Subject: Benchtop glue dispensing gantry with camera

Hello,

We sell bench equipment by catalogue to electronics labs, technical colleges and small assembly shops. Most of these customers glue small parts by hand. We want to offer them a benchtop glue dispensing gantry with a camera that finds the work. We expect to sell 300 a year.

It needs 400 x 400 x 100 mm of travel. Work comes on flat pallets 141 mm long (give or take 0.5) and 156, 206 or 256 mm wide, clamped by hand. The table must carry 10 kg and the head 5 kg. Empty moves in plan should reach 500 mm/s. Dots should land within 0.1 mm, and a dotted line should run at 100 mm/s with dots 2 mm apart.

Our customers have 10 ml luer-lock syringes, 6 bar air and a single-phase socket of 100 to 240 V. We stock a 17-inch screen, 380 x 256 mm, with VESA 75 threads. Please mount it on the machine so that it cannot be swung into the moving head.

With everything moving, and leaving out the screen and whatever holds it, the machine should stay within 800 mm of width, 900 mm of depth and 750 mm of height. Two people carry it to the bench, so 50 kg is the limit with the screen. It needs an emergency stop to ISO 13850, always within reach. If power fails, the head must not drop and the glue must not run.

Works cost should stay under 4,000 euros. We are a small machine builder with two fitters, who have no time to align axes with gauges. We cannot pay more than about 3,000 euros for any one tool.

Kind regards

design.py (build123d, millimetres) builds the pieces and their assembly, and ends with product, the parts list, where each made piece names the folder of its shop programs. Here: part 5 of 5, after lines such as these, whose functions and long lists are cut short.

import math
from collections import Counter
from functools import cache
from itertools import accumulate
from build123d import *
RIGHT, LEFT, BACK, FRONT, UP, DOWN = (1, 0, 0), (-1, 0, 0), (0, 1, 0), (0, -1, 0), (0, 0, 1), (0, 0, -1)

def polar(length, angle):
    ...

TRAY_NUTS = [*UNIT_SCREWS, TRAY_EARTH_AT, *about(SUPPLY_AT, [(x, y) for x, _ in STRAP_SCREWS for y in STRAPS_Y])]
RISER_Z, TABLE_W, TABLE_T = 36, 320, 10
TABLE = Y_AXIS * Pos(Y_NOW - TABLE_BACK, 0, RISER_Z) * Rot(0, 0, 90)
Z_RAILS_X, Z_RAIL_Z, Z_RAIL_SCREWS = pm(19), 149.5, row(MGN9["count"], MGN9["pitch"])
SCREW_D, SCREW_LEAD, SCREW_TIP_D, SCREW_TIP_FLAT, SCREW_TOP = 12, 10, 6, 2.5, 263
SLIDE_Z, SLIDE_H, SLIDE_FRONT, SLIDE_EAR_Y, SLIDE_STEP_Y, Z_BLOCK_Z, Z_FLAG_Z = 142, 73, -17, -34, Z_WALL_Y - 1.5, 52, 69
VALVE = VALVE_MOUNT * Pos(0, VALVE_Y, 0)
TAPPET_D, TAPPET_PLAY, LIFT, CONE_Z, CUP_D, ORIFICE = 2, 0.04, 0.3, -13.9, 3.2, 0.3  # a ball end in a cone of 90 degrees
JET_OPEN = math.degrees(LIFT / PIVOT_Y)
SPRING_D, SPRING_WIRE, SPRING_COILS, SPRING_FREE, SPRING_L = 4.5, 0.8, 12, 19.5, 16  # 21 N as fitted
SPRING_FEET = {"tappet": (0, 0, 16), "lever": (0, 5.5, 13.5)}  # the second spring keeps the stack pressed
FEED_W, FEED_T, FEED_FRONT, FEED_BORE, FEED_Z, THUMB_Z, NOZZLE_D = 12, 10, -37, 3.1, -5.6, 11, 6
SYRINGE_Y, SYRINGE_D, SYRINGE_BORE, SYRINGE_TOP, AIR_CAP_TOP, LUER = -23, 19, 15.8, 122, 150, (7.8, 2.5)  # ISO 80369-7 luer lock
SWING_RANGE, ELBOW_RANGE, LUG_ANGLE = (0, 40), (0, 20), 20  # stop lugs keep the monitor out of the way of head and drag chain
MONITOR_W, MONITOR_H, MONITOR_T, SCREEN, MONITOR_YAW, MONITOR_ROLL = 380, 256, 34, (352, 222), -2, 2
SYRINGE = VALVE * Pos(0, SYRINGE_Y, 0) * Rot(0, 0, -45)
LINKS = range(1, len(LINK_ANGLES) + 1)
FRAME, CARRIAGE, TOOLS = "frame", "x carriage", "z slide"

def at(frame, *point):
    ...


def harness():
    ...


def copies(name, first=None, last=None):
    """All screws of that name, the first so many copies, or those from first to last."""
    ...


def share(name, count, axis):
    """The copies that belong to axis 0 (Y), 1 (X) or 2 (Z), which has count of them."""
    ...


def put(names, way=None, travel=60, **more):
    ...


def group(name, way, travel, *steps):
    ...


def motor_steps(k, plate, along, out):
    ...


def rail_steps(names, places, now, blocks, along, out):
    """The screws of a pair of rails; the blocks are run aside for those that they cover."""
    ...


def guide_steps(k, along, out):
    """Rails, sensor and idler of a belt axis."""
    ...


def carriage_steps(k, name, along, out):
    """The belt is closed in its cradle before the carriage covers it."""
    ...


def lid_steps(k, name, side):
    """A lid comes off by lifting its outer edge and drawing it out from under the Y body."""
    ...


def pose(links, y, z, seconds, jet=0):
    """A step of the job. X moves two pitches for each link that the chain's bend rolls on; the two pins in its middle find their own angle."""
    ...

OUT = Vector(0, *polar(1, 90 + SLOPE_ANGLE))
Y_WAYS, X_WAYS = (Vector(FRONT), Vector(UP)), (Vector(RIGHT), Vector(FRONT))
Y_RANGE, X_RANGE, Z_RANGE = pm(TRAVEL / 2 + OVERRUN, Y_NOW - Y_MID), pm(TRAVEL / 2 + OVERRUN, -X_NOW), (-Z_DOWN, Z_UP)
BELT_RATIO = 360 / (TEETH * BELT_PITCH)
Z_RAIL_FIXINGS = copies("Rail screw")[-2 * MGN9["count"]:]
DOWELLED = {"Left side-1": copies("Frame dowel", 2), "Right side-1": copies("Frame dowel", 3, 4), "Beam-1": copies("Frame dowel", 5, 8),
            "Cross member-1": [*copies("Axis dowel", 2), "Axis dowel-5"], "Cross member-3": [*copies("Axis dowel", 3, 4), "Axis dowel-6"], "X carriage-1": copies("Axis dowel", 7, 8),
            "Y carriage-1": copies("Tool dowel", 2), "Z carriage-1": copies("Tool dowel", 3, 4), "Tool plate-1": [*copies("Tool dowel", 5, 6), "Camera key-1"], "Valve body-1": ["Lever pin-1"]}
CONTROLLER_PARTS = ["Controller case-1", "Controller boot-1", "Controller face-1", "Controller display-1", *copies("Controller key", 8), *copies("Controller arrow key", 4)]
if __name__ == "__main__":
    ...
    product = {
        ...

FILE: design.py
        "stops": [
            {"joint": "y", "at": Y_RANGE[1], "between": ["Y carriage-1", "Buffer-1"]}, {"joint": "y", "at": Y_RANGE[0], "between": ["Y carriage-1", "Buffer-3"]},
            {"joint": "x", "at": X_RANGE[0], "between": ["X carriage-1", "Buffer-5"]}, {"joint": "x", "at": X_RANGE[1], "between": ["X carriage-1", "Buffer-7"]},
            {"joint": "z", "at": Z_RANGE[0], "between": ["Z carriage-1", "Stop pad-2"]}, {"joint": "z", "at": Z_RANGE[1], "between": ["Z carriage-1", "Stop pad-1"]},
            *[{"joint": "arm swing", "at": end, "between": ["Lower arm-1", "Arm base-1"]} for end in SWING_RANGE],
            *[{"joint": "arm elbow", "at": end, "between": ["Upper arm-1", "Lower arm-1"]} for end in ELBOW_RANGE],
        ],
        # Each grip holds its belt's straight run, which moves 60 mm for a turn of the pulley.
        "couples": [
            {"follows": "y rotor", "drive": "y", "ratio": BELT_RATIO, "between": ["Pulley-1", "Belt grip-1"], "belt": "Y belt-1"},
            {"follows": "y idler", "drive": "y rotor", "between": ["Idler-1", "Pulley-1"], "belt": "Y belt-1"},
            {"follows": "x rotor", "drive": "x", "ratio": -BELT_RATIO, "between": ["Pulley-2", "Belt grip-2"], "belt": "X belt-1"},
            {"follows": "x idler", "drive": "x rotor", "between": ["Idler-2", "Pulley-2"], "belt": "X belt-1"},
            {"follows": "z rotor", "drive": "z", "ratio": -360 / SCREW_LEAD, "between": ["Ball screw-1", "Ball nut-1"], "unit": True},
        ],
        "springs": [{"copy": f"Tappet spring-{k}", "from": [body, list(at(VALVE, *foot))], "to": [TOOLS, list(at(VALVE * Pos(*foot), 0, 0, SPRING_L))]}
                    for k, (body, foot) in enumerate(SPRING_FEET.items(), 1)],
        # Rated forces hold up to about 300 rpm of the steppers; the top speeds are those without payload
        "drives": [
            {"joint": "y", "by": ["Belt motor-1", "Belt motor rotor-1"], "rated": 80, "peak": 125, "speed": 500},
            {"joint": "x", "by": ["Belt motor-2", "Belt motor rotor-2"], "rated": 80, "peak": 125, "speed": 500},
            {"joint": "z", "by": ["Z motor-1", "Z motor rotor-1"], "rated": 220, "peak": 335, "speed": 300, "brake": True},
            # At 13 : 1, and with the body's give, the tappet has 0.49 free stroke, 85 N blocked and 33 N at full lift; its spring shuts it at 2 m/s.
            {"joint": "jet", "by": ["Piezo actuator-1", "Piezo plunger-1"], "rated": 0.43, "peak": 1.1, "speed": 6600},
        ],
        # The head's payload is borne by the tool plate, and is counted at the nozzle
        "tools": [{"on": "Nozzle-1", "at": list(at(VALVE, 0, 0, -FEED_T - 4.5)), "payload_kg": 5}, {"on": "Table-1", "at": list(at(TABLE, 0, 0, TABLE_T)), "payload_kg": 10}],
        # Mains, 100 to 240 V, 4 A: fused filter inlet, two-pole rocker, power supply. Each lead below is drawn as one sheath round its cores
        # Earth: inlet to the earth screw, and from there a wire each to supply, tray, front panel and, in the actuator's lead, the valve body; the lids by toothed washers.
        # 24 V, 14.6 A from the supply by a lead of 2.5 mm2, fused at 15 A on the motion board: computer with monitor 2.3 A, fused at 4 A;
        # light, fan, sensors, gauge, cooling solenoid and I/O 0.5 A, and the stop circuit 0.35 A, each behind a 0.75 A resettable fuse.
        # Stop circuit: each of the stop switch's two contacts holds one of the force-guided relays K1 and K2. The reset button starts each only if the other has dropped.
        # The same contacts feed the Z brake (0.17 A), the glue solenoid (0.08 A) and relay K3, so the brake closes as the drivers let go.
        # Switched 24 V, 6 A through K1, K2 and a soft start: three drivers (2 A each, fused at 3 A). Through K3: valve controller 2.5 A, fused at 4 A, in its trigger lead of 0.75 mm2.
        # 5 V, 0.5 A and 3.3 V, 0.1 A from the board's converters: driver inputs and processor.
        # X motor 3 A: driver X, lead up the left column. Y motor 3 A: driver Y, lead through the rear panel. Z motor 4 A: driver Z, lead through the chain.
        # Home sensors X, Y, Z, buttons, stop and outer inputs reach the processor through optocouplers and filters. The steppers have no encoders.
        # Brake, light, fan, solenoids and gauge: the board's plugs of those names. The monitor shows the gauge's reading.
        # Camera: computer by USB, trigger from the board. Piezo stack and the sensor on it: valve controller, rear sockets, chain, plugs in the valve's cap.
        # Air, 6 bar: filter, rear inlet, and a regulator, solenoid and tube through the chain each for the syringe and for the valve's cooling.
        # Without power the spring shuts the valve, and the glue solenoid vents the syringe.
        "cables": harness(),
        "order": [
            put("Tray-1"), put(copies("Tray nut", len(TRAY_NUTS)), DOWN), put(copies("Foot nut", 4), UP), put("Toothed washer-2", UP), put("Bonding screw-1", UP),
            put(["Left side-1", "Right side-1"], UP), put(copies("Tray screw"), DOWN), put(copies("Foot", 4), DOWN), put(copies("Foot screw"), DOWN),
            put("Duct liner-1", path=[[50, 0, 0], [0, 0, 90]]), put("Duct liner-2", path=[[-50, 0, 0], [0, 0, 90]]),
            *group("supply", UP, 110, put("Power supply-1"), put(copies("Supply strap", 2), DOWN), put(copies("Supply screw"), DOWN)),
            put(["Computer-1", *copies("Air solenoid", 2), *copies("Stepper driver", 3), *copies("Standoff", 6)], UP, 110),
            put(copies("Unit screw"), UP, 110), put("Motion board-1", UP, 110), put(copies("Board screw"), UP, 110),
            put(copies("Cross member", 3), UP), put(copies("Axis dowel", 6), UP), put(copies("Member screw"), UP),
            *group("front", FRONT, 80, put("Front panel-1"), put(copies("Push button", 4), OUT), put(["Stop switch-1", "Stop mushroom-1"], OUT),
                   put(copies("Button nut", 5), path=[list(OUT * -36), [0, 60, 0]]), put(["Mains switch-1", "Mains rocker-1"], FRONT),
                   put("USB socket-1", RIGHT, 110), put(copies("Socket screw", 2), FRONT), put("Toothed washer-3", BACK), put("Bonding screw-2", BACK),
                   put("End cap-1", LEFT), put(copies("End cap screw", 5), LEFT), put("End cap-2", RIGHT), put(copies("End cap screw", 6, 10), RIGHT)),
            put(copies("Front panel screw"), path=[[0, 45, 0], [0, 0, 40]]),
            *group("rear", BACK, 80, put("Rear panel-1"), put([*copies("Inlet nut", 2), "IO socket-1"], FRONT),
                   put(["Mains inlet-1", "Air inlet-1", "Round socket-1", "Actuator socket-1", "Sensor socket-1", "Pressure gauge-1", "Earth screw-1", "Rear grommet-1"], BACK),
                   put(copies("Socket screw", 3, 6), BACK), put("Toothed washer-1", FRONT), put(["Earth nut-1", "Actuator socket nut-1", "Sensor socket nut-1", *copies("Socket nut", 3)], FRONT),
                   put(["Air regulator-1", "Glue regulator-1", "Air branch-1", "Fan-1"], FRONT),
                   put(copies("Socket nut", 4, 5), BACK), put("Air filter-1", BACK), put(copies("Fan screw"), BACK), put(copies("Fan nut", 4), FRONT)),
            put(copies("Rear panel screw"), BACK),

            *group("deck", UP, 60, put("Deck strip-1"), put("Y body-1", UP), put("Lead bush-1", DOWN)), put(copies("Y floor screw"), UP),
            *lid_steps(0, "Left lid", -1), *lid_steps(1, "Right lid", 1), put(copies("Toothed washer", 4, 7), BACK), put(copies("Lid screw"), BACK), *guide_steps(0, *Y_WAYS),
            put("Tension anchor-1", UP), put(copies("Anchor screw"), UP), put(copies("Y jack screw"), FRONT, 100),
            *group("Y motor", BACK, 60, *motor_steps(0, "Y rear plate-1", *Y_WAYS)), put(copies("Y rear screw"), BACK, 100),
            *carriage_steps(0, "Y", *Y_WAYS), put("Y lock screw-1", FRONT, 100),
            put("Y cover-1", UP), put(copies("Y cover rear screw"), BACK, 100), put("Y front plate-1", FRONT, 80), put(copies("Y front screw") + copies("Y cover front screw"), FRONT, 80),
            *group("Y motor cover", BACK, 80, put("Y motor cover-1"), put("Y motor cover wall-1", LEFT)),
            put(copies("Motor cover screw", 2), LEFT), put(copies("Motor cover screw", 3, 4), RIGHT),
            put(DOWELLED["Y carriage-1"], UP), put("Table-1", UP), put(copies("Table screw"), UP), put(copies("Clamp bar", 2), UP), put(copies("Bar screw") + copies("Stay screw"), UP),
            put(copies("Clamp shoe", 2), UP), put(copies("Thumb knob", 2) + copies("Knob insert", 2), FRONT, 120),

            put(DOWELLED["Left side-1"], LEFT), put(DOWELLED["Right side-1"], RIGHT), put("Left column-1", LEFT), put(copies("Column screw", 4), LEFT),
            *group("beam", RIGHT, 60, put("Beam-1"), put(copies("Frame dowel", 5, 6), LEFT), put(copies("Frame dowel", 7, 8), RIGHT)), put(copies("Beam screw", 4), LEFT),
            put("Right column-1", RIGHT), put(copies("Column screw", 5, 8) + copies("Beam screw", 5, 8), RIGHT), put(copies("Hole plug", 4), LEFT), put(copies("Hole plug", 5, 8), RIGHT),
            *group("X motor", LEFT, 60, *motor_steps(1, "X motor plate-1", *X_WAYS)), put(copies("X plate screw") + copies("X plate rear screw"), LEFT, 100),
            put("X end plate-1", RIGHT), put(copies("X end screw"), RIGHT),
            *guide_steps(1, *X_WAYS), put(copies("X jack screw"), RIGHT), *carriage_steps(1, "X", *X_WAYS), put("X lock screw-1", RIGHT),
            put("X cover-1", FRONT), put(copies("Cover screw", 4), FRONT),
            *group("X motor cover", LEFT, 100, put("X motor cover-1"), put("X motor cover wall-1", DOWN)),
            put(copies("Motor cover screw", 5, 6), DOWN), put(copies("Motor cover screw", 7, 8), UP),

            put(DOWELLED["X carriage-1"], FRONT), put("Z body-1", FRONT), put(copies("Z body screw"), FRONT), put(copies("Z rail", 2) + copies("Z guide block", 2), FRONT),
            *rail_steps(Z_RAIL_FIXINGS, Z_RAIL_SCREWS, SLIDE_Z + Z_BLOCK_Z - Z_RAIL_Z, copies("Z guide block", 2), Vector(UP), FRONT),
            *group("Z stop", FRONT, 60, put("Z stop-1"), put("Stop pad-2", UP)), put(copies("Z stop screw"), FRONT),
            *group("Z screw", FRONT, 80, put(["Ball screw-1", "Ball nut-1"]), *group("Z carriage", UP, 130, put("Z carriage-1"), put(DOWELLED["Z carriage-1"], FRONT)),
                   put(copies("Nut screw"), DOWN, 170),
                   *group("bearing block", UP, 60, put("Bearing block-1"), put(["Thrust bearing inner-1", "Thrust bearing outer-1"], UP), put("Thrust shim-1", UP),
                          put(["Thrust bearing inner-2", "Thrust bearing outer-2"], UP), put("Stop pad-1", DOWN), put("Home sensor-3", FRONT), put(share("Sensor screw", 2, 2), FRONT)),
                   put("Locknut-1", UP), put("Bearing retainer-1", UP), put(copies("Retainer screw"), UP), put("Home flag-1", FRONT), put("Flag screw-1", FRONT)),
            put(copies("Bearing block screw") + copies("Z block screw"), FRONT), put("Lead sleeve-1", BACK),
            *group("Z foot", DOWN, 40, put("Z foot plate-1"), put(["Tail bearing inner-1", "Tail bearing outer-1"], UP)), put(copies("Z foot screw"), DOWN, 40),
            put("Z motor plate-1", UP), put(copies("Z top screw"), UP),
            *group("Z motor", UP, 60, put(["Z motor-1", "Z motor rotor-1"]), put("Coupling-1", DOWN), put("Coupling screw-2", FRONT)),
            put(share("Motor screw", 4, 2), UP, 100), put("Coupling screw-1", FRONT), put("Z cover-1", FRONT), put(copies("Cover screw", 5, 8), FRONT),
            *group("Z motor cover", UP, 100, put("Z motor cover-1"), put("Z motor cover wall-1", BACK)),
            put(copies("Motor cover screw", 9, 10), LEFT), put(copies("Motor cover screw", 11, 12), RIGHT), put("Z motor plug-1", BACK),

            *group("tool plate", FRONT, 60, put("Tool plate-1"), put(DOWELLED["Tool plate-1"], FRONT)), put(copies("Tool plate screw"), FRONT),
            *group("light", FRONT, 60, put("Light bracket-1"), put("Light-1", FRONT), put(copies("Light screw"), BACK)), put(copies("Mount screw", 2, 5), FRONT, 100),
            *group("camera", FRONT, 100, put("Camera bracket-1"), put(["Camera-1", "Camera plugs-1"], FRONT), put(copies("Camera screw"), BACK), put(["Lens-1", "Lens ring-1"], DOWN)),
            put("Mount screw-1", FRONT, 100),
            *group("valve", FRONT, 100, put("Valve body-1"), put("Lever pin-1", LEFT), put("Valve lever-1", path=[[0, 0, 1], [30, 0, 0]]), put("Tappet-1", path=[[0, 0, 30], [30, 0, 0]]),
                   {"group": "stack", "steps": [put(["Piezo actuator-1", "Piezo plunger-1"]), put("Stack sensor-1", RIGHT)]}, put("@stack", path=[[0, 0, 1], [30, 0, 0]]),
                   put(copies("Tappet spring", 2), path=[[0, 0, 3], [30, 0, 0]]), put(["Stroke screw-1", *copies("Spring screw", 2), "Valve earth screw-1", "Valve lead sleeve-1"], UP),
                   *group("feed block", DOWN, 40, put("Feed block-1"), put("Tappet seal-1", UP), put("Guide sleeve-1", UP), put("Plug washer-1", FRONT), put("Bore plug-1", FRONT),
                          put("Nozzle washer-1", DOWN), put("Nozzle-1", DOWN), *group("adapter", UP, 60, put("Luer adapter-1"), put("Adapter seal-1", DOWN)), put("Thumb screw-1", FRONT)),
                   put(copies("Feed screw"), DOWN), put("Stroke lock screw-1", BACK), put("Valve cover-1", RIGHT), put(copies("Valve cover screw"), RIGHT),
                   *group("valve cap", UP, 60, put("Valve cap-1"), put(["Valve plug-1", "Sensor plug-1", "Actuator boot-1", "Sensor boot-1"], UP)),
                   put(copies("Valve cap screw"), UP, 90), put("Valve mount-1", BACK), put(copies("Valve screw"), BACK)),
            put(copies("Mount screw", 6, 7), FRONT, 100), put(["Air elbow-1", "Silencer-1"], path=[[8, 0, 0], [0, -80, 0]]), put(["Syringe-1", "Air cap-1", "Air cap seal-1"], UP, 150),

            *group("chain bracket", BACK, 100, put("Chain bracket-1"), put(copies("Chain nut", 2), DOWN)),
            put(copies("Chain bracket screw"), BACK, 100), put("Chain fixed end-1", UP), put(copies("Chain screw", 2), UP),
            put("Chain moving end-1", UP), put(copies("Chain screw", 3, 4), UP), *[put(f"Chain link-{k}", in_place="opened") for k in LINKS],  # the cheeks spring over the pins
            put([*copies("Cable tie", 4), "Bundle tie-1"], in_place="tied"), put(["Left column cap-1", "Right column cap-1"], UP), put(copies("Column cap screw"), UP),
            put("Column grommet-1", RIGHT), put(["Arm base-1", "Arm washer-1", "Lower arm-1", "Arm cable cover-1", "Upper arm-1", "Arm head-1"], RIGHT),
            put(copies("Arm screw"), RIGHT, 120), put(copies("Arm screw cap", 2), path=[[10, 0, 0], [0, -60, 0]]),

            put(["Monitor-1", "Monitor screen-1"], FRONT), put(copies("VESA screw"), (*polar(1, 90 + MONITOR_YAW), 0), 30), put(CONTROLLER_PARTS, UP, 140),
        ],
        "show": [
            pose(-1, 60, 0, 0.3), pose(-2, 120, -20, 0.3), pose(-2, 120, -30, 0.3), pose(-1, 60, -30, 0.25), pose(0, 0, -30, 0.25), pose(1, -60, -30, 0.25),
            pose(2, -120, -30, 0.25), pose(2, -100, -88, 0.5), pose(2, -100, -88, 0.1, JET_OPEN), pose(2, 100, -88, 0.9, JET_OPEN), pose(1, 100, -88, 0.3, JET_OPEN),
            pose(0, 100, -88, 0.3, JET_OPEN), pose(0, -100, -88, 0.9, JET_OPEN), pose(1, -100, -88, 0.3, JET_OPEN), pose(2, -100, -88, 0.3, JET_OPEN), pose(2, -100, -88, 0.1),
            pose(2, -100, 0, 0.4), pose(1, -160, 0, 0.4), pose(0, 0, 0, 0.6),
        ],
        "beside": CONTROLLER_PARTS,
        "carries": [{"on": ["Table-1"], "newtons": 100}, {"on": ["Tool plate-1"], "newtons": 50}],
        "spec": {
            "grams": 44000,
            "volts": 230, "watts": 350, "mates": [["Arm head-1", "VESA 75"], ["Motor bracket-1", "NEMA 23"], ["Z motor plate-1", "NEMA 23"]],
            "flows": [{"of": "glue", "bar": 6, "in": list(at(SYRINGE, 0, 0, AIR_CAP_TOP - 2)), "out": list(at(VALVE, 0, 0, CONE_Z - 0.3)),
                       "open": {"jet": JET_OPEN}, "shut": {"jet": 0}, "bore": 0.2}],
        },
    }
